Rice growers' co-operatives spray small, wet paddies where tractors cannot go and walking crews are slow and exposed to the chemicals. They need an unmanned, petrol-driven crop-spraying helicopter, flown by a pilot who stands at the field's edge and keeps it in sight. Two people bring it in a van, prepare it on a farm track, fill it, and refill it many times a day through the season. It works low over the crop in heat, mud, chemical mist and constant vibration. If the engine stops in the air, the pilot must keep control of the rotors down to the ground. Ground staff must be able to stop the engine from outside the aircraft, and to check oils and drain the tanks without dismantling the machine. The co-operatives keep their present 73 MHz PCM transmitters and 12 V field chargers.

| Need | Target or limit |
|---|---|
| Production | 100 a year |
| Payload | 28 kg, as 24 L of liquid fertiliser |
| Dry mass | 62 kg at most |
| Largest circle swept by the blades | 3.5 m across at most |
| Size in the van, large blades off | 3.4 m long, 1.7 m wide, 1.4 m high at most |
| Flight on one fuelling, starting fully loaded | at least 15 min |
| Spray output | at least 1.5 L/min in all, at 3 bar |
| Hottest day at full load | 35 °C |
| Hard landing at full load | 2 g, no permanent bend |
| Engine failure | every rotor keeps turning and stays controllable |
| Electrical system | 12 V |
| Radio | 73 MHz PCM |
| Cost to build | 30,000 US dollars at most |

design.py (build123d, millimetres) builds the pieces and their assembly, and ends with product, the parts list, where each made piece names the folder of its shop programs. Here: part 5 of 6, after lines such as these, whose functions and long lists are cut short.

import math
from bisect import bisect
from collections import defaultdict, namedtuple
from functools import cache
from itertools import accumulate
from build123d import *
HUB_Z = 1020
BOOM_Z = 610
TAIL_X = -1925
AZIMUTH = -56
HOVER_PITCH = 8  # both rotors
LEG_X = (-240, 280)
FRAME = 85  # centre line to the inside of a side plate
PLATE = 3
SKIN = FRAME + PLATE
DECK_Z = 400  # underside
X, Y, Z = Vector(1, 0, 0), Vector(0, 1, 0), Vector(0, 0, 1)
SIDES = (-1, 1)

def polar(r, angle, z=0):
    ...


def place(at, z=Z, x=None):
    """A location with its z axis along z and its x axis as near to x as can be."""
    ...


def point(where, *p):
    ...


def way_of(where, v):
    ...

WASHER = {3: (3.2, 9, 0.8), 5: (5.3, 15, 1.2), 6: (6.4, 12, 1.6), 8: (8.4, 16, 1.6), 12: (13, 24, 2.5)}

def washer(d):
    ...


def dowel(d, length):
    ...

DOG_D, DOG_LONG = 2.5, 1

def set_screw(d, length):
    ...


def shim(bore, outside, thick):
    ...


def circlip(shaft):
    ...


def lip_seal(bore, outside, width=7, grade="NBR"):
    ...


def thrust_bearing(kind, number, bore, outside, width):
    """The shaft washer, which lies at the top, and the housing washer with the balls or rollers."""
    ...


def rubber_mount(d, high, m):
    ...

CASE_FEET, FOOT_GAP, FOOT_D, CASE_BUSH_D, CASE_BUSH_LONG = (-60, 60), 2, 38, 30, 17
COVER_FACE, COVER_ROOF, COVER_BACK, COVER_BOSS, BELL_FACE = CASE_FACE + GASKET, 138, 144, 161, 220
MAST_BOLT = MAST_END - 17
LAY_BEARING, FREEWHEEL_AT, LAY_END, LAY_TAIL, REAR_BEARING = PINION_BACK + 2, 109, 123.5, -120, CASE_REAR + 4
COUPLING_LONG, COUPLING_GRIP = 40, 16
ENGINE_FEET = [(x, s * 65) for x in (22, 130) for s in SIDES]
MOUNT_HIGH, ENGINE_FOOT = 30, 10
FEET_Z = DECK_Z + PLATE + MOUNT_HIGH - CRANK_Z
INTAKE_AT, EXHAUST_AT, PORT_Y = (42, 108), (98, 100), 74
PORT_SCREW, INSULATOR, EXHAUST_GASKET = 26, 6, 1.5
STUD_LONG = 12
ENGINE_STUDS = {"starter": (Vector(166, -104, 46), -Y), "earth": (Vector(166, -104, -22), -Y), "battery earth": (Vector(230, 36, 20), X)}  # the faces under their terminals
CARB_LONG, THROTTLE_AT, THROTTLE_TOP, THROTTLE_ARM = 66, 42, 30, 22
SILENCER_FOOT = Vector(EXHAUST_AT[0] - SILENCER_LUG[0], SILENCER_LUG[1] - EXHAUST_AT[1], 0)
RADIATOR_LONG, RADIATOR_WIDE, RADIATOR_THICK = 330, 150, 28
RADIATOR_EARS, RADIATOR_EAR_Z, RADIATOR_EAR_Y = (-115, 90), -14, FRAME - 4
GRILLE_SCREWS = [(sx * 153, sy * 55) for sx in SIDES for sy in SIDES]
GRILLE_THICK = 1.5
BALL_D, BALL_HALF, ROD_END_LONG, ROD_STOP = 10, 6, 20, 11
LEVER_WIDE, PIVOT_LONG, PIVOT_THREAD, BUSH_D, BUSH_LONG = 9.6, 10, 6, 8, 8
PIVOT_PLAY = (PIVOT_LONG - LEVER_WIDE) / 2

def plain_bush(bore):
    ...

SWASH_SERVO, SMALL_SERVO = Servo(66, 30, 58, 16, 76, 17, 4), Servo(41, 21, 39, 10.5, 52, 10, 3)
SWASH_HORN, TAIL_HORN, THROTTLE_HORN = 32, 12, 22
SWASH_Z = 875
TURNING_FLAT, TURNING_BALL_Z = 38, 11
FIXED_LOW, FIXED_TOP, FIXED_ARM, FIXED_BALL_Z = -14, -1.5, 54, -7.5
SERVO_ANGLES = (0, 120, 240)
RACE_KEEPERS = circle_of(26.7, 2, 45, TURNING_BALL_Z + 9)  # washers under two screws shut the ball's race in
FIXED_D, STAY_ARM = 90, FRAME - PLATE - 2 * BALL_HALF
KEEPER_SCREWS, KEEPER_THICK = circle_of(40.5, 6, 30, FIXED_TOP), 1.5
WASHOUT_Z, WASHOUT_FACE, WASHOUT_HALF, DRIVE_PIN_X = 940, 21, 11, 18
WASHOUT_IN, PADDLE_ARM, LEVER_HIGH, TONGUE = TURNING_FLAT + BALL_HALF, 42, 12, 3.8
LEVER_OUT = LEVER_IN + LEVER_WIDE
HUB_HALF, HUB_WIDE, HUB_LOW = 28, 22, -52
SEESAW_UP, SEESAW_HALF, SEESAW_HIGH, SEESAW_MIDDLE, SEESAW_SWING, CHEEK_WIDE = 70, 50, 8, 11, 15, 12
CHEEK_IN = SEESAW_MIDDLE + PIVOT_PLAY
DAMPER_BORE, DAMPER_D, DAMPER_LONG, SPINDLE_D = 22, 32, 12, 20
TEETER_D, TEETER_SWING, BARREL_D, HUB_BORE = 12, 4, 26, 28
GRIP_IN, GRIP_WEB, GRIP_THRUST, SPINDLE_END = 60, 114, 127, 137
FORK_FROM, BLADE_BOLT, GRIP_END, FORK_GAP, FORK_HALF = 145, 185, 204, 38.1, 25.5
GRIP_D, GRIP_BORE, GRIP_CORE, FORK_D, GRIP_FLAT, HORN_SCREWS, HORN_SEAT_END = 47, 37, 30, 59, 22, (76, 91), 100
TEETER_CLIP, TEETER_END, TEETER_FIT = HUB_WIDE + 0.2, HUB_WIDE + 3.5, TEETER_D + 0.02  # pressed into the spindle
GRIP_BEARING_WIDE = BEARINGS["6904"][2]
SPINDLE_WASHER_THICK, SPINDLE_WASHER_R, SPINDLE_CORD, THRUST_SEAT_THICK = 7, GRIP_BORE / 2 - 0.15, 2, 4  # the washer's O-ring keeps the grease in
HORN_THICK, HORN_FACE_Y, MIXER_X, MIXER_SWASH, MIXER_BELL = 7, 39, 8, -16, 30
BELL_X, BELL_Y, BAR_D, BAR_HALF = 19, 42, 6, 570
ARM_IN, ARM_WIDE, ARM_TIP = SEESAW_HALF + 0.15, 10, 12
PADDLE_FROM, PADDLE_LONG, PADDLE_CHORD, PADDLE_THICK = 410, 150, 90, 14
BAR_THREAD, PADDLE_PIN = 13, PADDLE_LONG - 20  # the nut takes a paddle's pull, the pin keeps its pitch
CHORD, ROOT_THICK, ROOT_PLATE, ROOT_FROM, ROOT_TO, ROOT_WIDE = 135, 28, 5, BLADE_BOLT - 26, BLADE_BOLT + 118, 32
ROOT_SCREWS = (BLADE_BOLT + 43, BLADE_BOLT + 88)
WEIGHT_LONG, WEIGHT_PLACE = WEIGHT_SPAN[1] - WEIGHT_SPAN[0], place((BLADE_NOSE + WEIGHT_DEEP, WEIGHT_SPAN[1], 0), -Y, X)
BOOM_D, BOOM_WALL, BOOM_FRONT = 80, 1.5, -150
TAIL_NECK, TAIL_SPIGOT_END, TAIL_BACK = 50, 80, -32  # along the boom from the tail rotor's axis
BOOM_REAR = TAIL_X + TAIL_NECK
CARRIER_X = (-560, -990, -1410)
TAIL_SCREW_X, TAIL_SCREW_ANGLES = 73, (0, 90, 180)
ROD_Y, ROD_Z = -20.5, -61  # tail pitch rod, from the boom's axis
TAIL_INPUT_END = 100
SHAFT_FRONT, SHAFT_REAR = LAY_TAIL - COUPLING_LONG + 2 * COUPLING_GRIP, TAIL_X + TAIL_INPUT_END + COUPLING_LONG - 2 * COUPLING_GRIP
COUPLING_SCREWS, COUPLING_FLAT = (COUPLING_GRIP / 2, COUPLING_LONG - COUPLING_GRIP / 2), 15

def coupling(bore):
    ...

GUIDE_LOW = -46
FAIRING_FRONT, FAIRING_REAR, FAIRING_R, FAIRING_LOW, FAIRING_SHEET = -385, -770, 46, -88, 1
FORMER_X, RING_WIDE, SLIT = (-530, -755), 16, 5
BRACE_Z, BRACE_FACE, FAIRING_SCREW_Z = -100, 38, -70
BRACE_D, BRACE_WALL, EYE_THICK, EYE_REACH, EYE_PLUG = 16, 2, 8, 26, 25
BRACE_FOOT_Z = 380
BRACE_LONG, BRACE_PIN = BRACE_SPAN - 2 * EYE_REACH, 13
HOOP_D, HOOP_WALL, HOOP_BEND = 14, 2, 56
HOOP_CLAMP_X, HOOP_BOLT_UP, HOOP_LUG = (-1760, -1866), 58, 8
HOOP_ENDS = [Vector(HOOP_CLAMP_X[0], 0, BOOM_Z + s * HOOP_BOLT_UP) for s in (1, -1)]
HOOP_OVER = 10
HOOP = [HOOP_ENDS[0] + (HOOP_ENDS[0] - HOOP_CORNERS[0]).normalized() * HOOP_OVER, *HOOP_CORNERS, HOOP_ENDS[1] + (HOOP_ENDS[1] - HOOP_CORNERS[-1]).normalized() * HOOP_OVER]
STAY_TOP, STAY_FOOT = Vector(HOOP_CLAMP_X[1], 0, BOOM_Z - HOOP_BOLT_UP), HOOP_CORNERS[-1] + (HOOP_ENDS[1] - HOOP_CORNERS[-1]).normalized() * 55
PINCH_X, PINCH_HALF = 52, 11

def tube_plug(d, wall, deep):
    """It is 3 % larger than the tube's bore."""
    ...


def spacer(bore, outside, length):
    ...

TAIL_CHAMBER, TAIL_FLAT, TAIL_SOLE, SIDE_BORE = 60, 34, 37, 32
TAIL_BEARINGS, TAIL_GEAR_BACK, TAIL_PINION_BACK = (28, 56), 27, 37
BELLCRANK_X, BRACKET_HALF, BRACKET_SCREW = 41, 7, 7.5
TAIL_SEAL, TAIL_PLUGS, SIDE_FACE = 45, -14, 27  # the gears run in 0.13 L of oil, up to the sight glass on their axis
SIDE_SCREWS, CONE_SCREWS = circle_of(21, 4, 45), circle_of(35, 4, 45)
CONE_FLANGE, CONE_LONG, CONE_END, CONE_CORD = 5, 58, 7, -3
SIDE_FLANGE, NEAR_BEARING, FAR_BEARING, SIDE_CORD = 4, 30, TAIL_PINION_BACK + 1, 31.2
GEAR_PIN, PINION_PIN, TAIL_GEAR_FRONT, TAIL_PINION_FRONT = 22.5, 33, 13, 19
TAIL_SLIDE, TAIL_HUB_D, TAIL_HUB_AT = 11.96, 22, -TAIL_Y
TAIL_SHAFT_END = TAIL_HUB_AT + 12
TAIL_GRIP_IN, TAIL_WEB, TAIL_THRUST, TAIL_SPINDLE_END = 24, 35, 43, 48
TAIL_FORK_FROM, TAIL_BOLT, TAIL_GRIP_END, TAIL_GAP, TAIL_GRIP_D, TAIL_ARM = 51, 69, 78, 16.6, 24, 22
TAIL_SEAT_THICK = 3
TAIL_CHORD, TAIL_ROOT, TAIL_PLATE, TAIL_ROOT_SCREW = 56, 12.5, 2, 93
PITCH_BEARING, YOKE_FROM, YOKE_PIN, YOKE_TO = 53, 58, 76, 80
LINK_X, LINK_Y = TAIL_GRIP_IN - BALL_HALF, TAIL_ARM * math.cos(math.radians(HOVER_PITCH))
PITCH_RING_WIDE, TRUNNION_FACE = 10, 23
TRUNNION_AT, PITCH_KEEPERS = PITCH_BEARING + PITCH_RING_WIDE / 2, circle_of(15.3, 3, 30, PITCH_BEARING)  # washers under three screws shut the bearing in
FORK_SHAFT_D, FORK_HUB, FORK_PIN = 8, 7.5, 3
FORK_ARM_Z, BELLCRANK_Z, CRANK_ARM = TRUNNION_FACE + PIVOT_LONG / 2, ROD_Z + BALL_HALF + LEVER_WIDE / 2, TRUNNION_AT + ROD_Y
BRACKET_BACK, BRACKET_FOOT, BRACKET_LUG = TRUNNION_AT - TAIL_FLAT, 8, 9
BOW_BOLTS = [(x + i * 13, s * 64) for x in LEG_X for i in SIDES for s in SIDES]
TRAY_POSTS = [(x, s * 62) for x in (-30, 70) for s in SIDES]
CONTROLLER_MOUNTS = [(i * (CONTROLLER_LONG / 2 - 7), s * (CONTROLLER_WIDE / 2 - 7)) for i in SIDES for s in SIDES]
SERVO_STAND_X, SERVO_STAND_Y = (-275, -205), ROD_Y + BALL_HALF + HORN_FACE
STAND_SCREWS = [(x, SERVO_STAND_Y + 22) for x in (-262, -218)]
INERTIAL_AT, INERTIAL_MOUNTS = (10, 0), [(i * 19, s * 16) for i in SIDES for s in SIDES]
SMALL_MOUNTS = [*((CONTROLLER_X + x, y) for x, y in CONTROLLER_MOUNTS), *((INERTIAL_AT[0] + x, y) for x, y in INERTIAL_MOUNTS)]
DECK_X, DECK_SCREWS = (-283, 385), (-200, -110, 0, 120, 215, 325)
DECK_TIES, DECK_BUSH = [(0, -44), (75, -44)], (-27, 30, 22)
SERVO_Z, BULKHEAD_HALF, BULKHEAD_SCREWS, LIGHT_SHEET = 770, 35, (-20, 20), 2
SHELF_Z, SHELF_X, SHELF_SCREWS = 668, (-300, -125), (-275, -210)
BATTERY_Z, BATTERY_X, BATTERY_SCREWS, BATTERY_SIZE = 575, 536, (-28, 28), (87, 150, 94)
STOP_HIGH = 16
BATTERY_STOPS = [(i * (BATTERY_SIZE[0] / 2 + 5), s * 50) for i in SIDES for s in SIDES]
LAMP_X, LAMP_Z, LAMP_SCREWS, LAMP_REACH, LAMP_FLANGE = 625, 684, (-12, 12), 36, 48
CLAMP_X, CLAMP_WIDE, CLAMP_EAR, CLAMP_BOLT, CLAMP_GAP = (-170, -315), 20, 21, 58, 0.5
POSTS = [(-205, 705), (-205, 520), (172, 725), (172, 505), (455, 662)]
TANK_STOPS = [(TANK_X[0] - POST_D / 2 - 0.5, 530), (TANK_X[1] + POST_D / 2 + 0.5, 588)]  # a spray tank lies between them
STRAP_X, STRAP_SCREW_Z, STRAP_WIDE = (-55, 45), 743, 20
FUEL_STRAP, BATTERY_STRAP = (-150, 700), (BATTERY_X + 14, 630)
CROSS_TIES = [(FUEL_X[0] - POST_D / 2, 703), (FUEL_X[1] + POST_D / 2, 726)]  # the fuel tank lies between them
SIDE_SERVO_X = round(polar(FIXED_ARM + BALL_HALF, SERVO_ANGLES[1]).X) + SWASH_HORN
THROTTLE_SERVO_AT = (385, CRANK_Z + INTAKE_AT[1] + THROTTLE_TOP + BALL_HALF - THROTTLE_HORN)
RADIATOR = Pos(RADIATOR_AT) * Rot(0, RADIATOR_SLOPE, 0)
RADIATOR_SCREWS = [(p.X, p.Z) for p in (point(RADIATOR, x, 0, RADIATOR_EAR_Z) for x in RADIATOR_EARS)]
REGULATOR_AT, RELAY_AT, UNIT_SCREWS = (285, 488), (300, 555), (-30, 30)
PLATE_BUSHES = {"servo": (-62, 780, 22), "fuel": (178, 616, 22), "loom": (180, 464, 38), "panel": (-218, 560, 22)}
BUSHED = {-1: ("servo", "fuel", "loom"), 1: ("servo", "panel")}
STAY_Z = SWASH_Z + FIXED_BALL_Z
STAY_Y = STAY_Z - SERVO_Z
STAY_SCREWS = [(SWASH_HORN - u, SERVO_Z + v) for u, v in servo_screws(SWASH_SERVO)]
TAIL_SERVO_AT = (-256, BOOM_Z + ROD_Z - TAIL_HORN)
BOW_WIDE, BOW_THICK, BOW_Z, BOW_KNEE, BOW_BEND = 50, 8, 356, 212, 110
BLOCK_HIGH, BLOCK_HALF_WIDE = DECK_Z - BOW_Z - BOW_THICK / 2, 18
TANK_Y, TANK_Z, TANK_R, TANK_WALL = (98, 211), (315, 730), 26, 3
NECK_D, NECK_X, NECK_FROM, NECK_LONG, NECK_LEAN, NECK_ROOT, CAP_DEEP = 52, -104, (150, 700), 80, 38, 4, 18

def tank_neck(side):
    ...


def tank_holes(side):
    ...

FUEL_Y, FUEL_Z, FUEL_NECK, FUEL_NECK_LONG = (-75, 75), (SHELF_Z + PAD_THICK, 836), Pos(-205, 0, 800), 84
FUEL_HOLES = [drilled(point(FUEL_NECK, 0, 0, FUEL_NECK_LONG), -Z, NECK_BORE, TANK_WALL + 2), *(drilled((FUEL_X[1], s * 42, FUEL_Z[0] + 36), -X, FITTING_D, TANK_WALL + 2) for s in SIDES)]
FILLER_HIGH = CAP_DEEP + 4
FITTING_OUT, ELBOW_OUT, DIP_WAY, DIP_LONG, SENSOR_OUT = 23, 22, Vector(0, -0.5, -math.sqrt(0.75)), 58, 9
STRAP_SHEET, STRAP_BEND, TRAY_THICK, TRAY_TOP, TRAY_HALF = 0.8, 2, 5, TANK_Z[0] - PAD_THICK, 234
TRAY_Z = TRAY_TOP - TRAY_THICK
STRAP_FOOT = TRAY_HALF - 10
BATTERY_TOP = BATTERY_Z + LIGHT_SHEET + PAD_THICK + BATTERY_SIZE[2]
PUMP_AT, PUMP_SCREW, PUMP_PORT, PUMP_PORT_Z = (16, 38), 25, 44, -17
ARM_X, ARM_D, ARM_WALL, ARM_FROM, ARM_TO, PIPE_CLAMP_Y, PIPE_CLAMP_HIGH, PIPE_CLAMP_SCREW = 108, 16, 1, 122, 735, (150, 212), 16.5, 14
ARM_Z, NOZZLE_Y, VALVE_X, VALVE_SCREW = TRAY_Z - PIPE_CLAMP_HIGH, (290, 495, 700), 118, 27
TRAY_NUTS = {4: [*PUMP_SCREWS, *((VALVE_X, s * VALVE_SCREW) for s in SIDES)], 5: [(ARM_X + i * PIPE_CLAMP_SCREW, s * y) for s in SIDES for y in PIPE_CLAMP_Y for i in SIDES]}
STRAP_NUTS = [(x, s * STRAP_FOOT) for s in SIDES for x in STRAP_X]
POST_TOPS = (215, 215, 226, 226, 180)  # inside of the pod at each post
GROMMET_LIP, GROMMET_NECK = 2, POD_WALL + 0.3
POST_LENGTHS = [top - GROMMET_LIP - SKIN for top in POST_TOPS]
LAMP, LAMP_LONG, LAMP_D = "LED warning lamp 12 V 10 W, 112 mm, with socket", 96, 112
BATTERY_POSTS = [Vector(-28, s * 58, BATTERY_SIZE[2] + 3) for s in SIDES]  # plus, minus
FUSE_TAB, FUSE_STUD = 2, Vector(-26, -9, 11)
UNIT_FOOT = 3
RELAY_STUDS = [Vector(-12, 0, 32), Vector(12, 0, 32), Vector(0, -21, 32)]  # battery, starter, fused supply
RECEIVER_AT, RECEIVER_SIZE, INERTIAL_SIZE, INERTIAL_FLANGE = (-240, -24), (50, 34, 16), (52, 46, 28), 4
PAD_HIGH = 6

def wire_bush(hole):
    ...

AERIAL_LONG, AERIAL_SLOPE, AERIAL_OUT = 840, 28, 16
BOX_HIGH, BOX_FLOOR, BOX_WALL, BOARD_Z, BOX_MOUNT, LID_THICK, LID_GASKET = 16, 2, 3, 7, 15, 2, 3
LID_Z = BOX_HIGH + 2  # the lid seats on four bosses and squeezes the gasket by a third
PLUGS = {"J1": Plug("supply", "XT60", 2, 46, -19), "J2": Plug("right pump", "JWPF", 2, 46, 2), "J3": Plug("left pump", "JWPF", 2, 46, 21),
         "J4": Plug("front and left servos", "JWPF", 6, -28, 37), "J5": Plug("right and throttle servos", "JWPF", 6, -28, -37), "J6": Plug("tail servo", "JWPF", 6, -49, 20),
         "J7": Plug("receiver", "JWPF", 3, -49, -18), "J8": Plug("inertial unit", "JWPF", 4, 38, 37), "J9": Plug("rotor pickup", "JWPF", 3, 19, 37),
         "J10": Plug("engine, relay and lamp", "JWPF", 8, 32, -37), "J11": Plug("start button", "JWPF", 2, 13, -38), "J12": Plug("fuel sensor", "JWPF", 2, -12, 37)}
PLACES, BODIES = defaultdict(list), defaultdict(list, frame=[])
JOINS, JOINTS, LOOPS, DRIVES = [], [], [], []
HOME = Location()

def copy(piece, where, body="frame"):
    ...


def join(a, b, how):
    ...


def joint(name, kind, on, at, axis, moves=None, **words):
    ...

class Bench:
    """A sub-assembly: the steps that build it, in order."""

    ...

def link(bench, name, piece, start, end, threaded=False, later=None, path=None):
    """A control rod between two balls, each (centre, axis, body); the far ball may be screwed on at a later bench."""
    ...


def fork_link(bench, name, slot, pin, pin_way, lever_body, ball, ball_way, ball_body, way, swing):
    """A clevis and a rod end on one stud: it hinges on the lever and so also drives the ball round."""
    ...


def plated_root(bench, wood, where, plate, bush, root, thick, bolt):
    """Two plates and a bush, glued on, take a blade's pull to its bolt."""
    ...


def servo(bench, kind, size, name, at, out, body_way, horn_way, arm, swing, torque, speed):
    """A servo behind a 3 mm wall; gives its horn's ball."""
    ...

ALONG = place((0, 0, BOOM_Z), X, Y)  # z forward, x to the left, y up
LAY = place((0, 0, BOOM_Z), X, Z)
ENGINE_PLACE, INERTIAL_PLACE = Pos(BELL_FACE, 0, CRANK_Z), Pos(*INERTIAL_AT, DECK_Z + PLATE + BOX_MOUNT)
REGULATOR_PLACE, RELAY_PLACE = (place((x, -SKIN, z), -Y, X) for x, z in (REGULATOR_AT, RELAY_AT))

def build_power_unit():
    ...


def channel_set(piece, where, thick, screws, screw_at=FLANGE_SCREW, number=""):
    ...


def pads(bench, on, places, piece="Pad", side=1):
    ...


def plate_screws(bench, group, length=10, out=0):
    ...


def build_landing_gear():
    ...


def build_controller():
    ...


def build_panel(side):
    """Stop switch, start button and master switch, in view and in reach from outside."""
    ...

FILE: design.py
def build_frame(air):
    top = DECK_Z + PLATE
    deck = channel_set("Deck", place((0, 0, DECK_Z), Z, -Y), PLATE, DECK_SCREWS)
    for d, high, m, spots in ((25, MOUNT_HIGH, 8, [(BELL_FACE + x, y) for x, y in ENGINE_FEET]), (14, BOX_MOUNT, 4, SMALL_MOUNTS)):
        deck.put_all(rubber_mount(d, high, m), [Pos(x, y, top) for x, y in spots], Z, 40)
        deck.screws(m, {8: 12, 4: 8}[m], [(x, y, DECK_Z) for x, y in spots], -Z)
    deck.put_all("Tray post", [Pos(x, y, TRAY_TOP) for x, y in TRAY_POSTS], -Z, 20)
    deck.screws(6, 16, [(x, y, top) for x, y in TRAY_POSTS], Z)
    join(deck.put(wire_bush(DECK_BUSH[2]), Pos(*DECK_BUSH[:2], top), Z, 10), "Deck-1", "snap")
    deck.put("Servo stand", Rot(0, 0, 90), Z, 40)
    deck.bolts(5, 16, [(x, y, top + PLATE) for x, y in STAND_SCREWS], Z, 2 * PLATE)
    pads(deck, "Deck-1", [Pos(*RECEIVER_AT, top)], "Damping pad")
    join(deck.put("Receiver", Pos(*RECEIVER_AT, top + PAD_HIGH), Z, 40), "Damping pad-1", "glue")  # the pad is self-adhesive on both faces
    deck.put("Inertial unit", INERTIAL_PLACE, Z, 40)
    deck.screws(4, 8, [point(INERTIAL_PLACE, x, y, INERTIAL_FLANGE) for x, y in INERTIAL_MOUNTS], Z)
    box, where = build_controller()
    deck.take(box, Z, 40)
    lid = Bench("lid set")
    pads(lid, lid.put("Controller lid", where * Pos(0, 0, LID_Z)), [where * Pos(0, 0, LID_Z - LID_GASKET)], "Lid gasket", -1)
    deck.take(lid, Z, 30)
    deck.screws(4, 25, [point(where, x, y, LID_Z + LID_THICK) for x, y in CONTROLLER_MOUNTS], Z)
    tail_horn = servo(deck, "Tail servo", SMALL_SERVO, "tail servo", Vector(TAIL_SERVO_AT[0], SERVO_STAND_Y, TAIL_SERVO_AT[1]), -Y, X, Z, TAIL_HORN, (-29, 33), 2, 600)

    air.take(build_landing_gear())
    feet = [(x, s * BOW_BOLTS[1][1], s) for x in LEG_X for s in SIDES]
    air.put_all("Bow block", [Pos(x, y, DECK_Z - BLOCK_HIGH) * Rot(0, 0, 90 + 90 * s) for x, y, s in feet], Z, 10)
    air.take(deck, Z, 100)
    air.bolts(6, 60, [(x, y, BOW_Z - BOW_THICK / 2) for x, y in BOW_BOLTS], -Z, top - BOW_Z + BOW_THICK / 2)
    air.take(build_power_unit(), Z, 130)
    air.screws(8, 20, [point(ENGINE_PLACE, x, y, FEET_Z + ENGINE_FOOT) for x, y in ENGINE_FEET], Z)

    balls = {}
    for s in SIDES:
        side = Bench(f"side plate set {s}")
        plate = side.put("Side plate", place((0, s * (FRAME + PLATE / 2) + PLATE / 2, 0), -Y, X))
        nuts = [(x, STRAP_SCREW_Z) for x in STRAP_X] + [(x + u, z) for x, z in (REGULATOR_AT, RELAY_AT) for u in UNIT_SCREWS if s < 0]
        side.clinch(plate, 5, [(x, s * FRAME, z) for x, z in nuts], -Y * s)
        for (x, z), long in zip(POSTS, POST_LENGTHS):
            side.put(f"Pod post {long}", place((x, s * SKIN, z), Y * s), Y * s, 20)
        side.put_all("Tank stop", [place((x, s * SKIN, z), Y * s) for x, z in TANK_STOPS], Y * s, 20)
        side.screws(5, 12, [(x, s * FRAME, z) for x, z in POSTS + TANK_STOPS], -Y * s, button=True)
        pads(side, plate, [place((0, s * SKIN, z), Y * s) for z in (585, 633)], "Buffer")
        for x, z, d in (PLATE_BUSHES[name] for name in BUSHED[s]):
            join(side.put(wire_bush(d), place((x, s * SKIN, z), Y * s), Y * s, 10), plate, "snap")
        name = ("right servo", "left servo")[s > 0]
        balls[name] = servo(side, "Swash servo", SWASH_SERVO, name, Vector(SIDE_SERVO_X, s * SKIN, SERVO_Z), -Y * s, X, -X, SWASH_HORN, (-35, 35), 5, 350)
        if s < 0:
            balls["throttle"] = servo(side, "Throttle servo", SMALL_SERVO, "throttle servo", Vector(THROTTLE_SERVO_AT[0], -FRAME, THROTTLE_SERVO_AT[1]), -Y, X, Z, THROTTLE_HORN, (-40, 40), 1, 500)
            for unit, where in (("Regulator", REGULATOR_PLACE), ("Starter relay", RELAY_PLACE)):
                side.put(unit, where, -Y, 20)
                side.screws(5, 10, [point(where, u, 0, UNIT_FOOT) for u in UNIT_SCREWS], -Y)
        else:
            build_panel(side)
        air.take(side, Y * s, 60)
        air.screws(8, 16, [(x, s * SKIN, BOOM_Z) for x in CASE_FEET], Y * s)
    plate_screws(air, "Deck")
    for s in SIDES:
        wall = channel_set("Bulkhead", place((s * FRAME, 0, SERVO_Z), X * s, Y), PLATE, BULKHEAD_SCREWS, number=f" {s}")
        if s > 0:
            balls["front servo"] = servo(wall, "Swash servo", SWASH_SERVO, "front servo", Vector(SKIN, SWASH_HORN, SERVO_Z), -X, -Y, -Y, SWASH_HORN, (-35, 35), 5, 350)
        else:
            wall.put("Stay bracket", place((-FRAME, 0, 0), X, Y), X, 10)
            wall.bolts(4, 12, [(-FRAME + PLATE, y, z) for y, z in STAY_SCREWS], X, 2 * PLATE)
        air.take(wall, Z, 260)
    plate_screws(air, "Bulkhead")
    return {**balls, "tail servo": tail_horn}, wall

def build_tail_gearbox():
    case_at, out = ALONG * Pos(0, 0, TAIL_X), place((TAIL_X, 0, BOOM_Z), -Y, Z)
    spin = LAY * Pos(0, 0, TAIL_X)
    box = Bench("tail gearbox")
    case = box.put("Tail case", case_at)
    rear = box.bearing("6001", spin * Pos(0, 0, TAIL_BEARINGS[0]), "lay shaft", "frame", -X, 75)
    drive = Bench("tail gear set", "lay shaft")
    shaft = drive.put("Tail input shaft", spin)
    drive.put("Tail gear", spin, -X, 20)
    join(drive.put(dowel(4, 20), spin * place((-10, 0, GEAR_PIN), X), Z, 26), shaft, "press")
    drive.put(shim(12, 17, 1), spin * Pos(0, 0, TAIL_GEAR_BACK), X, 80)
    box.take(drive, -X, 140)  # a sleeve backs the rear bearing's inner ring through the seal's empty seat
    join(box.put(lip_seal(12, 22), case_at * Pos(0, 0, TAIL_SEAL), X, 75), case, "press")
    front = box.bearing("6001", spin * Pos(0, 0, TAIL_BEARINGS[1]), "lay shaft", "frame", X, 75)
    for inner, outer in (rear, front):
        join(outer, case, "press")
        join(inner, shaft, "press")
    join(box.put(circlip(12), spin * Pos(0, 0, TAIL_BEARINGS[1] + 8), X, 45, "lay shaft"), shaft, "snap")
    driven, far = Bench("tail pinion set", "tail rotor"), place((TAIL_X, 0, BOOM_Z), Y, Z)
    shaft = driven.put("Tail shaft", out)
    driven.put("Tail pinion", far, Y, 30)
    join(driven.put(dowel(3, 16), out * place((-8, 0, -PINION_PIN), X), Z, 22), shaft, "press")
    driven.put(shim(10, 14, 1), far * Pos(0, 0, TAIL_PINION_BACK), Y, 12)
    inner, outer = driven.bearing("6900", far * Pos(0, 0, FAR_BEARING), "tail rotor", "frame", Y, 12)
    join(inner, shaft, "press")
    box.take(driven, Y, 175)
    caps = [Bench("blind cap set"), Bench("output cap set")]
    for bench, piece, where in zip(caps, ("Blind cap", "Output cap"), (far, out)):
        bench.put(piece, where)
        bench.cord(SIDE_BORE, where, SIDE_CORD, way_of(where, -Z))
    join(caps[1].put(lip_seal(12, 19, 3), out * Pos(0, 0, 37), -Y, 8), "Output cap-1", "press")
    join(box.bearing("6901", out * Pos(0, 0, NEAR_BEARING), "tail rotor", "frame", -Y, 110)[0], shaft, "press")  # the shaft's far end stands on the anvil
    box.take(caps[0], Y, 25)
    join("Blind cap-1", outer, "press")
    box.take(caps[1], -Y, 110)
    for where in (out, far):
        box.screws(4, 12, [point(where, p.X, p.Y, TAIL_FLAT + SIDE_FLANGE) for p in SIDE_SCREWS], way_of(where, Z), button=True)
    back = place((TAIL_X + TAIL_BACK, 0, BOOM_Z), -X, Y)
    cover = Bench("tail cover set")
    cover.put("Tail cover", back)
    cover.cord(TAIL_CHAMBER, back, CONE_CORD, X)
    cover.put("Sight glass", back * Pos(0, 0, CONE_LONG), -X, 10)
    box.take(cover, -X, 12)
    box.screws(4, 12, [point(back, p.X, p.Y, CONE_FLANGE) for p in CONE_SCREWS], -X)
    for plug, s in (("Drain plug", -1), ("Breather", 1)):
        box.put(plug, case_at * place((0, s * TAIL_SOLE, TAIL_PLUGS), Y * s), Z * s, 15)
    start = TAIL_X + TAIL_INPUT_END - COUPLING_GRIP
    box.put(coupling(12), LAY * Pos(0, 0, start), X, 25, "lay shaft")
    tube = box.put("Drive shaft", LAY, X, 25, "lay shaft")
    box.coupling_screws(*(start + x for x in COUPLING_SCREWS))
    for k, x in enumerate(CARRIER_X[::-1]):
        hanger = Bench(f"shaft hanger {k + 1}")
        carrier = hanger.put("Shaft carrier", ALONG * Pos(0, 0, x))
        inner, outer = hanger.bearing("6903", LAY * Pos(0, 0, x - 3.5), "lay shaft", "frame", X, 15)
        join(outer, carrier, "press")
        collar = join(hanger.put("Shaft collar", LAY * Pos(0, 0, x), X, 15, "lay shaft"), inner, "press")
        join(collar, tube, "press")
        box.take(hanger, X, SHAFT_FRONT - x + 15)
    joint("tail rotor", "hinge", "frame", (TAIL_X, -NEAR_BEARING - 3, BOOM_Z), -Y)
    return box, out


def build_tail_rotor(tail, out):
    slider = Bench("pitch slider set", "pitch slider")
    sleeve = slider.put("Pitch slider", out)
    inner, outer = slider.bearing("6802", out * Pos(0, 0, PITCH_BEARING), "pitch slider", "pitch ring", -Y, 34)
    down = place((TAIL_X, 0, BOOM_Z), -Y, -Z)
    join(slider.put("Pitch ring", down, -Y, 34, "pitch ring"), outer, "press")
    slider.put_all(washer(3), [down * place(p, -Z) for p in PITCH_KEEPERS], Y, 8, "pitch ring")
    slider.screws(3, 6, [point(down, p - Z * WASHER[3][2]) for p in PITCH_KEEPERS], Y, "pitch ring", True)
    join(slider.put("Pitch yoke", out, -Y, 30), sleeve, "press")
    join(slider.put(circlip(15), out * Pos(0, 0, YOKE_TO), -Y, 8), sleeve, "snap")
    tail.take(slider, -Y, 90)
    joint("pitch slider", "slide", "tail rotor", point(out, 0, 0, YOKE_FROM), -Y, range=[-7.2, 7.2])
    joint("pitch ring", "hinge", "pitch slider", point(out, 0, 0, TRUNNION_AT), -Y)

    bracket, pivot = Bench("fork bracket set"), Vector(TAIL_X + BELLCRANK_X, -TRUNNION_AT, BOOM_Z)
    lugs = bracket.put("Fork bracket", Pos(pivot))
    for s in SIDES:
        bracket.bush(lugs, pivot + Z * s * (TRUNNION_FACE - BUSH_LONG / 2), Z * s, plain_bush(FORK_SHAFT_D))
    tail.take(bracket, -Y, 40)
    tail.screws(5, 16, [pivot + Vector(0, BRACKET_BACK - BRACKET_FOOT, s * BRACKET_SCREW) for s in SIDES], -Y)
    shaft = tail.put("Fork shaft", Pos(pivot), Z, 95, "bellcrank")
    for piece, z, across in (("Fork arm", FORK_ARM_Z, -Y), ("Fork arm", -FORK_ARM_Z, -Y), ("Bellcrank", BELLCRANK_Z, X)):
        tail.put(piece, Pos(pivot + Z * z), Z * z, 40, "bellcrank")
        join(tail.put(dowel(FORK_PIN, 16), place(pivot + Z * z - across * 8, across), across, 20, "bellcrank"), shaft, "press")
    for s in SIDES:
        trunnion = Vector(TAIL_X, -TRUNNION_AT, BOOM_Z + s * TRUNNION_FACE)
        tail.put("Pivot screw", place(trunnion, Z * s), Z * s, 20, "pitch ring")
        LOOPS.append({"between": ["bellcrank", "pitch ring"], "at": list(trunnion + Z * s * PIVOT_LONG / 2), "axis": list(Z), "type": "slot", "along": list(X)})
    joint("bellcrank", "hinge", "frame", pivot, Z, range=[-10, 10])

    head, centre = Bench("tail head", "tail rotor"), out * Pos(0, 0, TAIL_HUB_AT)
    hub = head.put("Tail hub", centre * place((0, 0, 0), X, Y))
    arms = []
    for k in (1, 2):
        name, arm = f"tail grip {k}", centre * Rot(0, 0, 180 * (k - 1))
        feathered, span = arm * Rot(-HOVER_PITCH, 0, 0), way_of(arm, X)
        where, grip = feathered * place((0, 0, 0), X, Y), Bench(f"tail grip set {k}", name)
        body = grip.put("Tail grip", where)
        for z, way in ((TAIL_GRIP_IN, -span), (TAIL_WEB, span)):
            inner, outer = grip.bearing("688", where * Pos(0, 0, z), "tail rotor", name, way, 48)
            join(inner, hub, "press")
            join(outer, body, "press")
        grip.put("Tail thrust seat", where * Pos(0, 0, TAIL_THRUST - TAIL_SEAT_THICK), span, 42)
        head.take(grip, span, 30)
        head.put_unit(thrust_bearing("ball", "F8-16M", 8, 16, 5), where * Pos(0, 0, TAIL_THRUST), ("tail rotor", name), span, 42)
        head.put(shim(4, 14, 2), where * Pos(0, 0, TAIL_SPINDLE_END), span, 36)
        head.screws(4, 10, [point(where, 0, 0, TAIL_SPINDLE_END + 2)], span, strong=True)
        joint(name, "hinge", "tail rotor", point(where, 0, 0, TAIL_WEB), -span, range=[-11 - HOVER_PITCH, 26 - HOVER_PITCH])
        arms.append((name, arm, feathered, span))
    tail.take(head, -Y, 30)
    join(tail.put(dowel(4, 20), centre * place((0, -10, 0), Y), way_of(out, Y), 26, "tail rotor"), hub, "press")
    tail.put(shim(4, 18, 2), out * Pos(0, 0, TAIL_SHAFT_END), -Y, 10, "tail rotor")  # it keeps the hub on if the pin fails
    tail.screws(4, 8, [point(out, 0, 0, TAIL_SHAFT_END + 2)], -Y, "tail rotor", True)
    for k, (name, arm, feathered, span) in enumerate(arms, 1):
        pin = point(arm, LINK_X, LINK_Y, YOKE_PIN - TAIL_HUB_AT)
        fork_link(tail, f"tail link {k}", 8, pin, -span, "pitch slider", point(feathered, LINK_X, TAIL_ARM, 0), -span, name, way_of(arm, Y), 8)
        blade, where = Bench(f"tail blade set {k}", name), feathered * Rot(0, 0, -90)
        wood = blade.put("Tail blade", where)
        normal = way_of(where, Z)
        plated_root(blade, wood, where, "Tail root plate", "Tail blade bush", TAIL_ROOT, TAIL_PLATE, TAIL_BOLT)
        blade.bolts(4, 25, [point(where, 0, TAIL_ROOT_SCREW, -TAIL_ROOT / 2 - TAIL_PLATE)], -normal, TAIL_ROOT + 2 * TAIL_PLATE)
        tail.take(blade, span, 30)
        tail.fitted(5, point(where, 0, TAIL_BOLT, -TAIL_GRIP_D / 2), -normal, TAIL_GRIP_D, name)
    return pivot + Y * CRANK_ARM + Z * ROD_Z, -Z, "bellcrank"


def build_tail(air, tail_horn):
    tail = Bench("tail")
    boom = tail.put("Boom", ALONG)
    for x in FORMER_X[::-1]:
        join(tail.put("Boom former", ALONG * Pos(0, 0, x), X, BOOM_FRONT - x + 15), boom, "clamp")
    for x in HOOP_CLAMP_X:
        join(tail.put("Hoop clamp", ALONG * Pos(0, 0, x), -X, x - BOOM_REAR + 15), boom, "clamp")
        tail.screws(5, 20, [(x, PINCH_X, BOOM_Z + PINCH_HALF)], Z)
    box, out = build_tail_gearbox()
    tail.take(box, -X, SHAFT_FRONT - BOOM_REAR + 10)
    for angle in TAIL_SCREW_ANGLES:
        tail.screws(4, 10, [point(ALONG, polar(BOOM_D / 2, angle, TAIL_X + TAIL_SCREW_X))], way_of(ALONG, polar(1, angle)), button=True)
    tail.screws(4, 12, [(x, 0, BOOM_Z + BOOM_D / 2) for x in CARRIER_X], Z, button=True)
    tail.put_all("Rod guide", [ALONG * Pos(0, 0, x) for x in CARRIER_X], -Z, 25)
    tail.screws(4, 16, [(x, 0, BOOM_Z + GUIDE_LOW) for x in CARRIER_X], -Z, button=True)
    hoop, stay, beside = Bench("guard hoop set"), Bench("hoop stay set"), Y * (HOOP_D + HOOP_LUG)
    down = (STAY_FOOT - STAY_TOP).normalized()
    for bench, piece, where, ends in ((hoop, "Guard hoop", HOME, [(HOOP[0], HOOP[0] - HOOP[1]), (HOOP[-1], HOOP[-1] - HOOP[-2])]),
                                      (stay, "Hoop stay", place(STAY_FOOT + beside, -down, down.cross(Y)), [(STAY_FOOT + beside + down * HOOP_OVER, down), (STAY_TOP + beside - down * HOOP_OVER, -down)])):
        tube = bench.put(piece, where)
        for at, way in ends:
            join(bench.put(tube_plug(HOOP_D, HOOP_WALL, 6), place(at, way), way, 10), tube, "press")
    tail.take(hoop, -Y, 150)
    tail.bolts(5, 30, [p - Y * HOOP_D / 2 for p in HOOP_ENDS], -Y, HOOP_D + HOOP_LUG)
    tail.put(spacer(5, 10, HOOP_LUG), place(STAY_FOOT + Y * HOOP_D / 2, Y), Y, 15)
    tail.take(stay, Y, 40)
    tail.bolts(5, 45, [STAY_FOOT - Y * HOOP_D / 2], -Y, 2 * HOOP_D + HOOP_LUG)
    tail.bolts(5, 30, [STAY_TOP + beside + Y * HOOP_D / 2], Y, HOOP_D + HOOP_LUG)
    crank_ball = build_tail_rotor(tail, out)

    for s in SIDES:
        air.put_all("Boom clamp", [place((x, 0, BOOM_Z), X, Y * s) for x in CLAMP_X], Z, 260)
        if s < 0:
            air.take(tail, -X, 240)
    for clamp in range(1, 5):
        join(f"Boom clamp-{clamp}", boom, "clamp")
    for x in CLAMP_X:
        air.bolts(6, 50, [(x, s * CLAMP_BOLT, BOOM_Z + CLAMP_EAR) for s in SIDES], Z, 2 * CLAMP_EAR)
        air.via(-X * 200)
    for s in SIDES:
        air.screws(6, 16, [(x, s * SKIN, BOOM_Z + u * CLAMP_EAR / 2) for x in CLAMP_X for u in SIDES], Y * s)
    air.coupling_screws(LAY_TAIL + COUPLING_GRIP - COUPLING_SCREWS[1])
    link(tail, "tail rod", "Tail pitch rod", crank_ball, tail_horn, True, air)
    air.via(-X * 120)

    top, foot = Vector(FORMER_X[1], 0, BOOM_Z + BRACE_Z), Vector(LEG_X[0], 0, BRACE_FOOT_Z)
    along = (top - foot).normalized()
    for s in SIDES:
        brace, off = Bench(f"brace set {s}"), Y * s * (BRACE_FACE + EYE_THICK / 2)
        tube = brace.put("Brace", place(foot + off + along * EYE_REACH, along, Y.cross(along)))
        for end, way in ((foot, along), (top, -along)):
            eye = place(end + off, way, Y.cross(along))
            join(brace.put("Brace eye", eye, -way, 30), tube, "glue")
            join(brace.put(dowel(4, 16), eye * place((-8, 0, EYE_REACH + BRACE_PIN), X), Y.cross(along), 20), tube, "press")
        air.take(brace, -X, 80, turn={"at": list(foot), "axis": list(Y), "angle": -6})
        air.bolts(6, 55, [foot + Y * s * (BOW_BOLTS[1][1] + BLOCK_HALF_WIDE)], Y * s, 2 * BLOCK_HALF_WIDE + EYE_THICK)
        air.via(-X * 80)
    air.bolts(6, 100, [top - Y * (BRACE_FACE + EYE_THICK)], -Y, 2 * (BRACE_FACE + EYE_THICK))
    base = Vector(FORMER_X[0], BRACE_FACE, BOOM_Z + BRACE_Z)
    air.put(spacer(6, 12, AERIAL_OUT), place(base, Y), Y, 20)
    air.put("Aerial", place(base + Y * AERIAL_OUT, Y, (-math.cos(math.radians(AERIAL_SLOPE)), 0, -math.sin(math.radians(AERIAL_SLOPE)))), Y, 20)
    air.bolts(6, 110, [base - Y * 2 * BRACE_FACE], -Y, 2 * BRACE_FACE + AERIAL_OUT + EYE_THICK)
    air.put("Root fairing", place((0, 0, BOOM_Z), Z, -Y), Z, 145)
    for s in SIDES:
        air.screws(4, 8, [(x, s * (FAIRING_R + FAIRING_SHEET), BOOM_Z + FAIRING_SCREW_Z) for x in FORMER_X], Y * s, button=True)


def build_swashplate(air, horns, bulkhead):
    level, turned = Pos(0, 0, SWASH_Z), Pos(0, 0, SWASH_Z) * Rot(0, 0, AZIMUTH)
    swash, centre = Bench("swashplate", "fixed ring"), level * Pos(0, 0, TURNING_BALL_Z)
    fixed = swash.put("Fixed ring", level)
    inner, outer = swash.bearing("6811", level * Pos(0, 0, FIXED_TOP - 9), "turning ring", "fixed ring", Z, 15)
    swash.put("Keeper ring", level * Pos(0, 0, FIXED_TOP), Z, 10)
    swash.screws(3, 8, [point(level, p + Z * KEEPER_THICK) for p in KEEPER_SCREWS], Z, button=True)
    join(outer, fixed, "press")
    turning = swash.put("Turning ring", turned, Z, 25, "turning ring")
    join(inner, turning, "press")
    join(swash.put(circlip(55), level * Pos(0, 0, FIXED_TOP - 9.8), -Z, 12, "turning ring"), turning, "snap")
    join(swash.put_unit(("Swash ball", "Swash ball race"), centre, ("swash ball", "turning ring"), Z, 40)[1], turning, "press")
    swash.put_all(washer(3), [turned * Pos(p) for p in RACE_KEEPERS], Z, 12, "turning ring")
    swash.screws(3, 6, [point(turned, p + Z * WASHER[3][2]) for p in RACE_KEEPERS], Z, "turning ring", True)
    air.take(swash, Z, 160)
    joint("collective", "slide", "rotor", centre.position, Z, "swash ball", range=[-19, 19])  # 14.3 each way sets the blades to -2 and 18 degrees
    joint("cyclic", "ball", "swash ball", centre.position, Z, "turning ring", range={"tilt": [-13, 13], "lean": [-13, 13], "turn": [-3, 3]})
    joint("swash bearing", "hinge", "turning ring", level.position, Z, "fixed ring")
    anchor = Vector(-STAY_ARM - BALL_HALF, STAY_Y, STAY_Z)
    link(air, "swash stay", "Servo rod", (anchor, X, "frame"), (anchor - Y * STAY_Y, -X, "fixed ring"))
    air.nuts(4, [(-FRAME, STAY_Y, STAY_Z)], -X)
    for name, angle in zip(("front servo", "left servo", "right servo"), SERVO_ANGLES):
        ball = point(level, polar(FIXED_ARM + BALL_HALF, angle, FIXED_BALL_Z))
        link(air if angle else bulkhead, f"{name} rod", "Servo rod", horns[name], (ball, polar(1, angle), "fixed ring"), later=air)
    return turned


def build_head(air, swash):
    washout, centre = Pos(0, 0, WASHOUT_Z) * Rot(0, 0, AZIMUTH), Pos(0, 0, HUB_Z) * Rot(0, 0, AZIMUTH)
    halves = [(k, Rot(0, 0, 180 * (k - 1))) for k in (1, 2)]
    base = Bench("washout", "washout base")
    base.put("Washout base", washout)
    for k, half in halves:
        name, side = f"washout lever {k}", way_of(washout * half, Y)
        lever, pivot = Bench(f"washout lever set {k}", name), point(washout * half, 0, WASHOUT_FACE + PIVOT_LONG / 2, 0)
        lever.bush(lever.put("Washout lever", washout * half), pivot, side)
        base.take(lever, Z, 25)
        base.put("Pivot screw", place(pivot - side * PIVOT_LONG / 2, side), side, 20)
        joint(name, "hinge", "washout base", pivot, side, range=[-22, 22])
    air.take(base, Z, 85)
    joint("washout base", "slide", "rotor", washout.position, Z, range=[-10, 10])
    for k, half in halves:
        inward = way_of(washout * half, X)
        fork_link(air, f"washout link {k}", 16, point(washout * half, -WASHOUT_IN, 0, 0), way_of(washout * half, -Y), f"washout lever {k}",
                  point(swash * half, -WASHOUT_IN, 0, TURNING_BALL_Z), -inward, "turning ring", -inward, 30)

    head, top = Bench("rotor head", "rotor"), centre * Pos(0, 0, SEESAW_UP)
    hub = head.put("Rotor hub", centre)
    for pin in head.put_all(dowel(4, 50), [centre * Pos(s * DRIVE_PIN_X, 0, HUB_LOW - 40) for s in SIDES], -Z, 15):
        join(pin, hub, "press")
    seesaw = Bench("seesaw set", "seesaw")
    rocker = seesaw.put("Seesaw", top)
    for k, half in halves:
        span = way_of(centre * half, X)
        head.bush(hub, point(top * half, CHEEK_IN + LEVER_WIDE / 2, 0, 0), span)
        head.bush(hub, point(centre * half, 0, HUB_WIDE - BUSH_LONG / 2, 0), way_of(centre * half, Y), plain_bush(TEETER_D))
        seesaw.bush(rocker, point(top * half, 0, SEESAW_HALF - BUSH_LONG / 2, 0), way_of(top * half, Y))
    head.take(seesaw, Z, 25)
    across = way_of(centre, Y)
    spindle = head.put("Spindle", centre * place((0, 0, 0), X), way_of(centre, X), SPINDLE_END + HUB_HALF + 5, "teeter")
    pin = join(head.put("Teeter pin", centre * place((0, 0, 0), Y), across, 2 * TEETER_END + 5, "teeter"), spindle, "press")
    joint("teeter", "hinge", "rotor", centre.position, across, range=[-TEETER_SWING, TEETER_SWING], holds_by="load")
    joint("seesaw", "hinge", "rotor", top.position, way_of(top, X), range=[-SEESAW_SWING, SEESAW_SWING], holds_by="load")
    grips = []
    for k, half in halves:
        name, arm = f"grip {k}", centre * half
        span, feathered = way_of(arm, X), arm * Rot(-HOVER_PITCH, 0, 0)
        where, side = feathered * place((0, 0, 0), X, Y), way_of(feathered, -Y)
        head.put("Pivot screw", top * half * place((SEESAW_MIDDLE, 0, 0), X), span, 20, "seesaw")
        join(head.put(circlip(TEETER_D), arm * place((0, TEETER_CLIP, 0), Y), way_of(arm, Y), 8, "teeter"), pin, "snap")
        join(head.put("Damper", arm * place((HUB_HALF - DAMPER_LONG, 0, 0), X), span, SPINDLE_END), hub, "press")
        head.put("Spindle sleeve", arm * place((HUB_HALF, 0, 0), X), span, SPINDLE_END - 20, "teeter")
        grip = Bench(f"grip set {k}", name)
        body = grip.put("Blade grip", where)
        join(grip.bearing("6904", where * Pos(0, 0, GRIP_IN), "teeter", name, -span, 95)[1], body, "press")
        grip.put("Grip spacer", where * Pos(0, 0, GRIP_IN + GRIP_BEARING_WIDE), span, 140, "teeter")
        join(grip.bearing("6904", where * Pos(0, 0, GRIP_WEB), "teeter", name, span, 95)[1], body, "press")
        grip.put("Thrust seat", where * Pos(0, 0, GRIP_THRUST - THRUST_SEAT_THICK), span, 85)
        grip.put("Pitch horn", feathered, side, 15)
        grip.screws(5, 14, [point(feathered, x, -GRIP_FLAT - HORN_THICK, 0) for x in HORN_SCREWS], side)
        mixer, lever_at = Bench(f"mixer set {k}", f"mixer {k}"), feathered * place((MIXER_X, -HORN_FACE_Y - PIVOT_PLAY, 0), -Y, X)
        mixer.bush(mixer.put("Mixing lever", lever_at), point(lever_at, 0, 0, LEVER_WIDE / 2), side)
        grip.take(mixer, side, 15)
        grip.put("Pivot screw", lever_at * Pos(0, 0, -PIVOT_PLAY), side, 20)
        head.take(grip, span, 130)
        head.put_unit(thrust_bearing("roller", "81104", 20, 35, 10), where * Pos(0, 0, GRIP_THRUST), ("teeter", name), span, 85)  # 48 kN static, for a blade's pull of 18 kN
        cap = Bench(f"spindle washer set {k}", "teeter")
        cap.put("Spindle washer", where * Pos(0, 0, SPINDLE_END))
        cap.cord(GRIP_BORE, where, SPINDLE_END + SPINDLE_CORD, span, 10)
        head.take(cap, span, 72)
        head.screws(8, 20, [point(where, 0, 0, SPINDLE_END + SPINDLE_WASHER_THICK)], span, "teeter", strong=True)
        joint(name, "hinge", "teeter", point(where, 0, 0, GRIP_WEB), -span, range=[-6 - HOVER_PITCH, 22 - HOVER_PITCH])  # collective pitch with cyclic on top
        joint(f"mixer {k}", "hinge", name, point(lever_at, 0, 0, LEVER_WIDE / 2), side, range=[-28, 28])
        grips.append((k, half, feathered, lever_at, side))
    air.take(head, Z, 90)
    air.fitted(8, Vector(0, 0, BOOM_Z + MAST_BOLT) + across * HUB_WIDE, across, 2 * HUB_WIDE, "rotor")
    bar = air.put("Stabiliser bar", top * place((0, 0, 0), Y), across, BAR_HALF + SEESAW_HALF + 5, "stabiliser bar")
    joint("stabiliser bar", "hinge", "seesaw", top.position, across, range=[-16, 16])
    for k, half, feathered, lever_at, side in grips:
        at = top * half
        span, out = way_of(at, X), way_of(at, Y)
        air.put("Bar arm", at, out, BAR_HALF, "stabiliser bar")
        air.put(set_screw(4, 8), at * place((DOG_LONG - BAR_D / 2 - 8, ARM_IN + ARM_WIDE / 2, 0), -X), -span, 10, "stabiliser bar")
        air.put("Paddle", at * place((0, PADDLE_FROM, 0), Y, -X), out, PADDLE_LONG + 15, "stabiliser bar")
        join(air.put(dowel(2, 12), at * Pos(0, PADDLE_FROM + PADDLE_PIN, -6), Z, 16, "stabiliser bar"), bar, "press")
        air.put(washer(6), at * place((0, PADDLE_FROM + PADDLE_LONG, 0), Y), out, 15, "stabiliser bar")
        air.nuts(6, [point(at, 0, PADDLE_FROM + PADDLE_LONG + WASHER[6][2], 0)], out, "stabiliser bar")
        on_mixer = lambda x: (point(lever_at, x, 0, LEVER_WIDE + BALL_HALF), side, f"mixer {k}")
        link(air, f"paddle rod {k}", "Paddle rod", (point(washout * half, PADDLE_ARM, LEVER_OUT + BALL_HALF, 0), out, f"washout lever {k}"), (point(at, PADDLE_ARM, ARM_TIP - BALL_HALF, 0), -out, "stabiliser bar"),
             path=(span * 13, out * 90))
        link(air, f"pitch rod {k}", "Pitch rod", (point(swash * half, 0, -WASHOUT_IN, TURNING_BALL_Z), -out, "turning ring"), on_mixer(MIXER_SWASH))
        link(air, f"seesaw rod {k}", "Seesaw rod", on_mixer(MIXER_BELL), (point(at, BELL_X + BALL_HALF, -BELL_Y, 0), span, "seesaw"))
    return [(k, feathered) for k, _, feathered, _, _ in grips]


def build_blades(air, grips):
    for k, feathered in grips:
        name, where = f"grip {k}", feathered * Rot(180, 0, 0) * Rot(0, 0, -90)
        blade, down = Bench(f"blade set {k}", name), way_of(where, Z)
        wood = blade.put("Main blade", where)
        join(blade.put("Nose weight", where * WEIGHT_PLACE, way_of(where, -X), 20), wood, "glue")
        join(copy("Slot filler", where, name), wood, "glue")
        blade.steps.append({"put": [BODIES[name][-1]], "in_place": "poured"})
        plated_root(blade, wood, where, "Root plate", "Blade bush", ROOT_THICK, ROOT_PLATE, BLADE_BOLT)
        blade.bolts(6, 50, [point(where, 0, y, -ROOT_THICK / 2 - ROOT_PLATE) for y in ROOT_SCREWS], -down, ROOT_THICK + 2 * ROOT_PLATE)
        air.take(blade, way_of(where, Y), 55)
        air.fitted(12, point(where, 0, BLADE_BOLT, -FORK_HALF), -down, 2 * FORK_HALF, name)


CARB_PLACE = ENGINE_PLACE * place((INTAKE_AT[0], -PORT_Y, INTAKE_AT[1]), -Y, X)
SILENCER_PLACE = ENGINE_PLACE * place((EXHAUST_AT[0], PORT_Y, EXHAUST_AT[1]), Y, -X)
BATTERY_PLACE = Pos(BATTERY_X, 0, BATTERY_TOP - BATTERY_SIZE[2])
FUSE_PLACE = BATTERY_PLACE * Pos(BATTERY_POSTS[0])


def strap_set(air, piece, spot, way):
    band = Bench(f"{piece.lower()} set")
    sheet = band.put(piece, Pos(spot[0], 0, 0) * Rot(0, 0, 90))
    for s in SIDES:
        band.clinch(sheet, 5, [(spot[0], s * (FRAME - STRAP_SHEET), spot[1])], -Y * s)
    air.take(band, way, 200)
    plate_screws(air, piece, 8)


def live_nut(bench, at, way):
    nut, = bench.nuts(6, [at], way, travel=STUD_LONG + 1)
    join(bench.put("Terminal cap", place(at, way), way, STUD_LONG + 1), nut, "press")


def build_engine_room(air, throttle_horn):
    air.put("Intake insulator", CARB_PLACE, -Y, 30)
    carb = air.put_unit(("Carburettor", "Throttle lever"), CARB_PLACE, ("frame", "throttle"), -Y, 30)[0]
    air.screws(6, 25, [point(CARB_PLACE, s * PORT_SCREW, 0, 7) for s in SIDES], -Y)
    join(air.put("Air filter", CARB_PLACE * Pos(0, 0, CARB_LONG - 9), -Y, 15), carb, "clamp")
    joint("throttle", "hinge", "frame", point(CARB_PLACE, 0, 0, THROTTLE_AT), Z, range=[-40, 40])
    link(air, "throttle rod", "Throttle rod", throttle_horn, (point(CARB_PLACE, 0, THROTTLE_TOP + BALL_HALF, THROTTLE_AT + THROTTLE_ARM), Z, "throttle"))
    air.put("Exhaust gasket", SILENCER_PLACE, Y, 30)
    air.put("Silencer", SILENCER_PLACE, Y, 30)
    air.screws(6, 20, [point(SILENCER_PLACE, s * PORT_SCREW, 0, 7) for s in SIDES], Y)
    air.screws(8, 20, [point(SILENCER_PLACE, SILENCER_FOOT + Z * 7)], Y)
    tray = channel_set("Battery tray", place((BATTERY_X, 0, BATTERY_Z), Z, -Y), LIGHT_SHEET, BATTERY_SCREWS)
    pads(tray, "Battery tray-1", [Pos(BATTERY_X, s * 45, BATTERY_Z + LIGHT_SHEET) * Rot(0, 0, 90) for s in SIDES])
    stops = [Vector(BATTERY_X + x, y, BATTERY_Z + LIGHT_SHEET) for x, y in BATTERY_STOPS]
    tray.put_all(spacer(5, 10, STOP_HIGH), [Pos(p) for p in stops], Z, 10)
    tray.bolts(5, 25, [p + Z * STOP_HIGH for p in stops], Z, STOP_HIGH + LIGHT_SHEET)
    air.take(tray, X, 140)
    for s, plate in zip(SIDES, ("Side plate-1", "Side plate-2")):
        pads(air, plate, [place((BATTERY_X - 20, s * FRAME, BATTERY_TOP - 24), -Y * s, Z)], "Buffer")
    plate_screws(air, "Battery tray")
    air.put("Radiator", RADIATOR, Z, 90)
    for s in SIDES:
        air.put_all(shim(5, 15, FRAME - RADIATOR_EAR_Y), [place((x, s * RADIATOR_EAR_Y, z), Y * s) for x, z in RADIATOR_SCREWS], -X, 30)
    plate_screws(air, "Radiator", 16)
    air.put("Grille", RADIATOR * Pos(0, 0, RADIATOR_THICK), way_of(RADIATOR, Z), 20)
    air.screws(4, 8, [point(RADIATOR, x, y, RADIATOR_THICK + GRILLE_THICK) for x, y in GRILLE_SCREWS], way_of(RADIATOR, Z), button=True)
    battery = Bench("battery set")
    battery.put("Battery", BATTERY_PLACE)
    battery.put("Battery fuse", FUSE_PLACE, Z, 16)
    live_nut(battery, point(FUSE_PLACE, 0, 0, FUSE_TAB), Z)
    air.take(battery, Z, STOP_HIGH + 4)
    air.via(X * 160)
    strap_set(air, "Battery strap", BATTERY_STRAP, X)
    nose = place((LAMP_X, 0, LAMP_Z), -X, Y)
    lamp = channel_set("Lamp bracket", nose, LIGHT_SHEET, LAMP_SCREWS, LAMP_REACH)
    lamp.step([copy("Lamp", place(nose.position, X, Y)), copy("Lamp lens", place(nose.position + X * (LAMP_LONG - 5), X))], X, 20)
    lamp.screws(5, 10, [point(nose, s * 22, 0, LIGHT_SHEET) for s in SIDES], -X)
    air.take(lamp, X, 55)
    plate_screws(air, "Lamp bracket")
    shelf = channel_set("Fuel shelf", place((0, 0, SHELF_Z), -Z, Y), LIGHT_SHEET, SHELF_SCREWS)
    pads(shelf, "Fuel shelf-1", [Pos(x, 0, SHELF_Z) for x in (-266, -160)])
    air.take(shelf, -X, 220)
    plate_screws(air, "Fuel shelf")
    rear, front = (place((x, -FRAME, z), Y) for x, z in CROSS_TIES)
    air.put("Cross tie", front, -X, 20)
    plate_screws(air, "Front tie", 12)
    for s, plate in zip(SIDES, ("Side plate-1", "Side plate-2")):
        pads(air, plate, [place((-258, s * FRAME, 708), -Y * s, X)], "Buffer")
    fuel = Bench("fuel tank set")
    tank = fuel.put("Fuel tank", HOME)
    nipple = place(FUEL_HOLES[1].at, X)
    join(fuel.put("Tank nipple", nipple, X, 8), tank, "snap")
    fuel.via(way_of(nipple, DIP_WAY) * -DIP_LONG)
    join(fuel.put("Filler neck", FUEL_NECK * Pos(0, 0, FUEL_NECK_LONG), Z, 10), tank, "weld")
    join(fuel.put("Fuel sensor", place(FUEL_HOLES[2].at, X), X, 45), tank, "snap")
    air.take(fuel, -X, 30)
    air.via(Z * 200)
    strap_set(air, "Fuel strap", FUEL_STRAP, Z)
    air.put("Cross tie", rear, -X, 40)
    plate_screws(air, "Rear tie", 12)
    air.put("Tank cap", FUEL_NECK * Pos(0, 0, FUEL_NECK_LONG + FILLER_HIGH), Z, 22)


RING_THICK = 1

STUDS = {  # copy, face, axis, ring terminals under the nut
    "plus": ("Battery fuse-1", point(FUSE_PLACE, FUSE_STUD), -Y, 1), "minus": ("Battery-1", point(BATTERY_PLACE, BATTERY_POSTS[1]), Z, 1),
    **{name: ("Starter relay-1", point(RELAY_PLACE, at), -Y, 1 + (name == "fused")) for name, at in zip(("relay in", "relay out", "fused"), RELAY_STUDS)},
    **{name: ("Engine-1", point(ENGINE_PLACE, at), way, 1 + (name == "earth")) for name, (at, way) in ENGINE_STUDS.items()},
}


def close_terminals(air):
    for name, (_, at, way, rings) in STUDS.items():
        if name in ("minus", "earth", "battery earth"):
            air.nuts(6, [at + way * rings * RING_THICK], way, travel=STUD_LONG + 1)
        else:
            live_nut(air, at + way * rings * RING_THICK, way)


def build_spray_gear(air):
    kit, top = Bench("spray gear"), TRAY_TOP
    tray = kit.put("Spray tray", Pos(0, 0, TRAY_Z))
    for d, spots in TRAY_NUTS.items():
        kit.clinch(tray, d, [(x, y, top) for x, y in spots], Z)
    kit.clinch(tray, 5, [(x, y, TRAY_Z) for x, y in STRAP_NUTS], -Z)
    pads(kit, tray, [Pos(x, s * sum(TANK_Y) / 2, top) for x in STRAP_X for s in SIDES])
    kit.put_all("Pump", [Pos(PUMP_AT[0], s * PUMP_AT[1], TRAY_Z) for s in SIDES], -Z, 15)
    kit.put("Bleed valve", Pos(VALVE_X, 0, TRAY_Z), -Z, 15)
    kit.screws(4, 12, [(x, y, TRAY_Z - 4) for x, y in TRAY_NUTS[4]], -Z)
    for s in SIDES:
        arm, where = Bench(f"spray arm set {s}"), place((ARM_X, 0, ARM_Z), Y * s, -Z)
        pipe = arm.put("Spray arm", where)
        for y in NOZZLE_Y:
            join(arm.put("Nozzle", where * Pos(0, 0, y), Y * s, ARM_TO - y + 15), pipe, "clamp")
        # Cap and inlet are push-fit: each seals with its own O-ring and holds with its own grab ring
        join(arm.put("Arm cap", where * place((0, 0, ARM_TO), -Z), Y * s, 20), pipe, "press")
        join(arm.put("Arm inlet", where * Pos(0, 0, ARM_FROM), -Y * s, 20), pipe, "press")
        upper = kit.put_all("Pipe clamp", [place((ARM_X, s * y, ARM_Z), Z) for y in PIPE_CLAMP_Y], -Z, 15)
        kit.take(arm, -Z, 25)
        for half in upper + kit.put_all("Pipe clamp", [place((ARM_X, s * y, ARM_Z), -Z) for y in PIPE_CLAMP_Y], -Z, 15):
            join(half, pipe, "clamp")
    kit.screws(5, 40, [(x, y, ARM_Z - PIPE_CLAMP_HIGH) for x, y in TRAY_NUTS[5]], -Z)
    air.take(kit, -Z, 30)
    air.screws(6, 16, [(x, y, TRAY_Z) for x, y in TRAY_POSTS], -Z)
    for s, piece in zip(SIDES, ("Right tank", "Left tank")):
        vessel, (_, outlet, inlet, drain) = Bench(f"{piece.lower()} set"), tank_holes(s)
        tank = vessel.put(piece, HOME)
        join(vessel.put("Tank elbow", place(outlet.at, -Z, -Y * s), -Z, 12), tank, "snap")
        join(vessel.put("Filler neck", tank_neck(s) * Pos(0, 0, NECK_LONG), way_of(tank_neck(s), Z), 10), tank, "weld")
        join(vessel.put("Return elbow", place(inlet.at, X, -Y * s), X, 12), tank, "snap")
        join(vessel.put("Tank drain", place(drain.at, -Z), -Z, 12), tank, "snap")
        air.take(vessel, Y * s, 150)
        air.put_all("Tank strap", [place((x, 0, 0), Z, Y * s) for x in STRAP_X], Y * s, 150)
        air.screws(5, 8, [(x, s * (SKIN + STRAP_SHEET), STRAP_SCREW_Z) for x in STRAP_X], Y * s)
        air.screws(5, 8, [(x, s * STRAP_FOOT, top + STRAP_SHEET) for x in STRAP_X], Z)


def build_pod(air):
    for s, piece in zip(SIDES, ("Right shell", "Left shell")):
        half = Bench(f"{piece.lower()} set")
        shell = half.put(piece, Location(Plane.XZ))
        spots = [Vector(x, s * (top - GROMMET_LIP), z) for (x, z), top in zip(POSTS, POST_TOPS)]
        for grommet in half.put_all("Grommet", [place(p, Y * s) for p in spots], -Y * s, 12):
            join(grommet, shell, "press")
        air.take(half, Y * s, 260)
        outside = [p + Y * s * (GROMMET_LIP + GROMMET_NECK) for p in spots]
        air.put_all(washer(5), [place(p, Y * s) for p in outside], Y * s, 20)
        air.screws(5, 14, [p + Y * s * WASHER[5][2] for p in outside], Y * s, button=True)
        air.put("Tank cap", tank_neck(s) * Pos(0, 0, NECK_LONG + FILLER_HIGH), way_of(tank_neck(s), Z), 22)


aircraft = Bench("aircraft")
horns, front_bulkhead = build_frame(aircraft)
build_tail(aircraft, horns["tail servo"])
grips = build_head(aircraft, build_swashplate(aircraft, horns, front_bulkhead))
build_engine_room(aircraft, horns["throttle"])
close_terminals(aircraft)
build_spray_gear(aircraft)
build_pod(aircraft)
build_blades(aircraft, grips)

# ================================================================ looms and hoses
# Supply rails
#   battery, 12 V 7 Ah, with a 100 A fuse on its post: 100 A for seconds through the starter relay to the starter
#   +12 V, 15 A in AWG12: the relay's main fuse, master switch (a breaker), J1; 11.6 A while spraying; the generator feeds it with 15 A through the regulator, and so charges the battery
#   +5 V, 3 A: step-down converter on the board, for the processor
#   each supply pin of J2 to J10, 12 V or 5 V, has its own resettable fuse of 3 A at most, so a fault in a pump, lamp or sensor trips nothing else
# Loads and sensors
#   swashplate, throttle and tail servos J4 to J6: 0.8 A, 2.5 A peak; their drivers and encoders are inside them
#   pumps J2, J3: 2.5 A, a transistor and a diode each; lamp and starter relay J10: 0.85 A and 0.4 A, a transistor each
#   ignition J10: 1.5 A through a transistor and the stop switch, which so stops the engine and both rotors; coolant thermistor J10
#   receiver J7, with the aerial on a coaxial lead; inertial unit J8; speed pickup J9; start button J11; low-fuel switch J12
HARNESSES = []
FRAME_DONE, ENGINE_ROOM_DONE = "@bulkhead set 1", "Tank cap-1"


def harness(name, after, ends, runs, holds=None, **content):
    HARNESSES.append({"name": name, "after": after, "ends": ends, "holds": holds or {}, "runs": runs, **content})


def end(by, on, at, out, **words):
    return {"on": on, "by": by, "at": list(at), "out": list(Vector(out).normalized()), **{k: list(v) if isinstance(v, Vector) else v for k, v in words.items()}}


def on_board(*refs):
    contacts = {"JWPF": {"amps": 3, "mm2": 0.34}, "XT60": {}}
    return {ref: {"board": "Controller board-1", "ref": ref, "keyed": "pin count, blanked cavities and lead length", **contacts[PLUGS[ref].family]} for ref in refs}


def ring_end(stud, out, layer=0):
    on, at, way, _ = STUDS[stud]
    return end("ring M6", on, at + way * layer * RING_THICK, out, row=way)
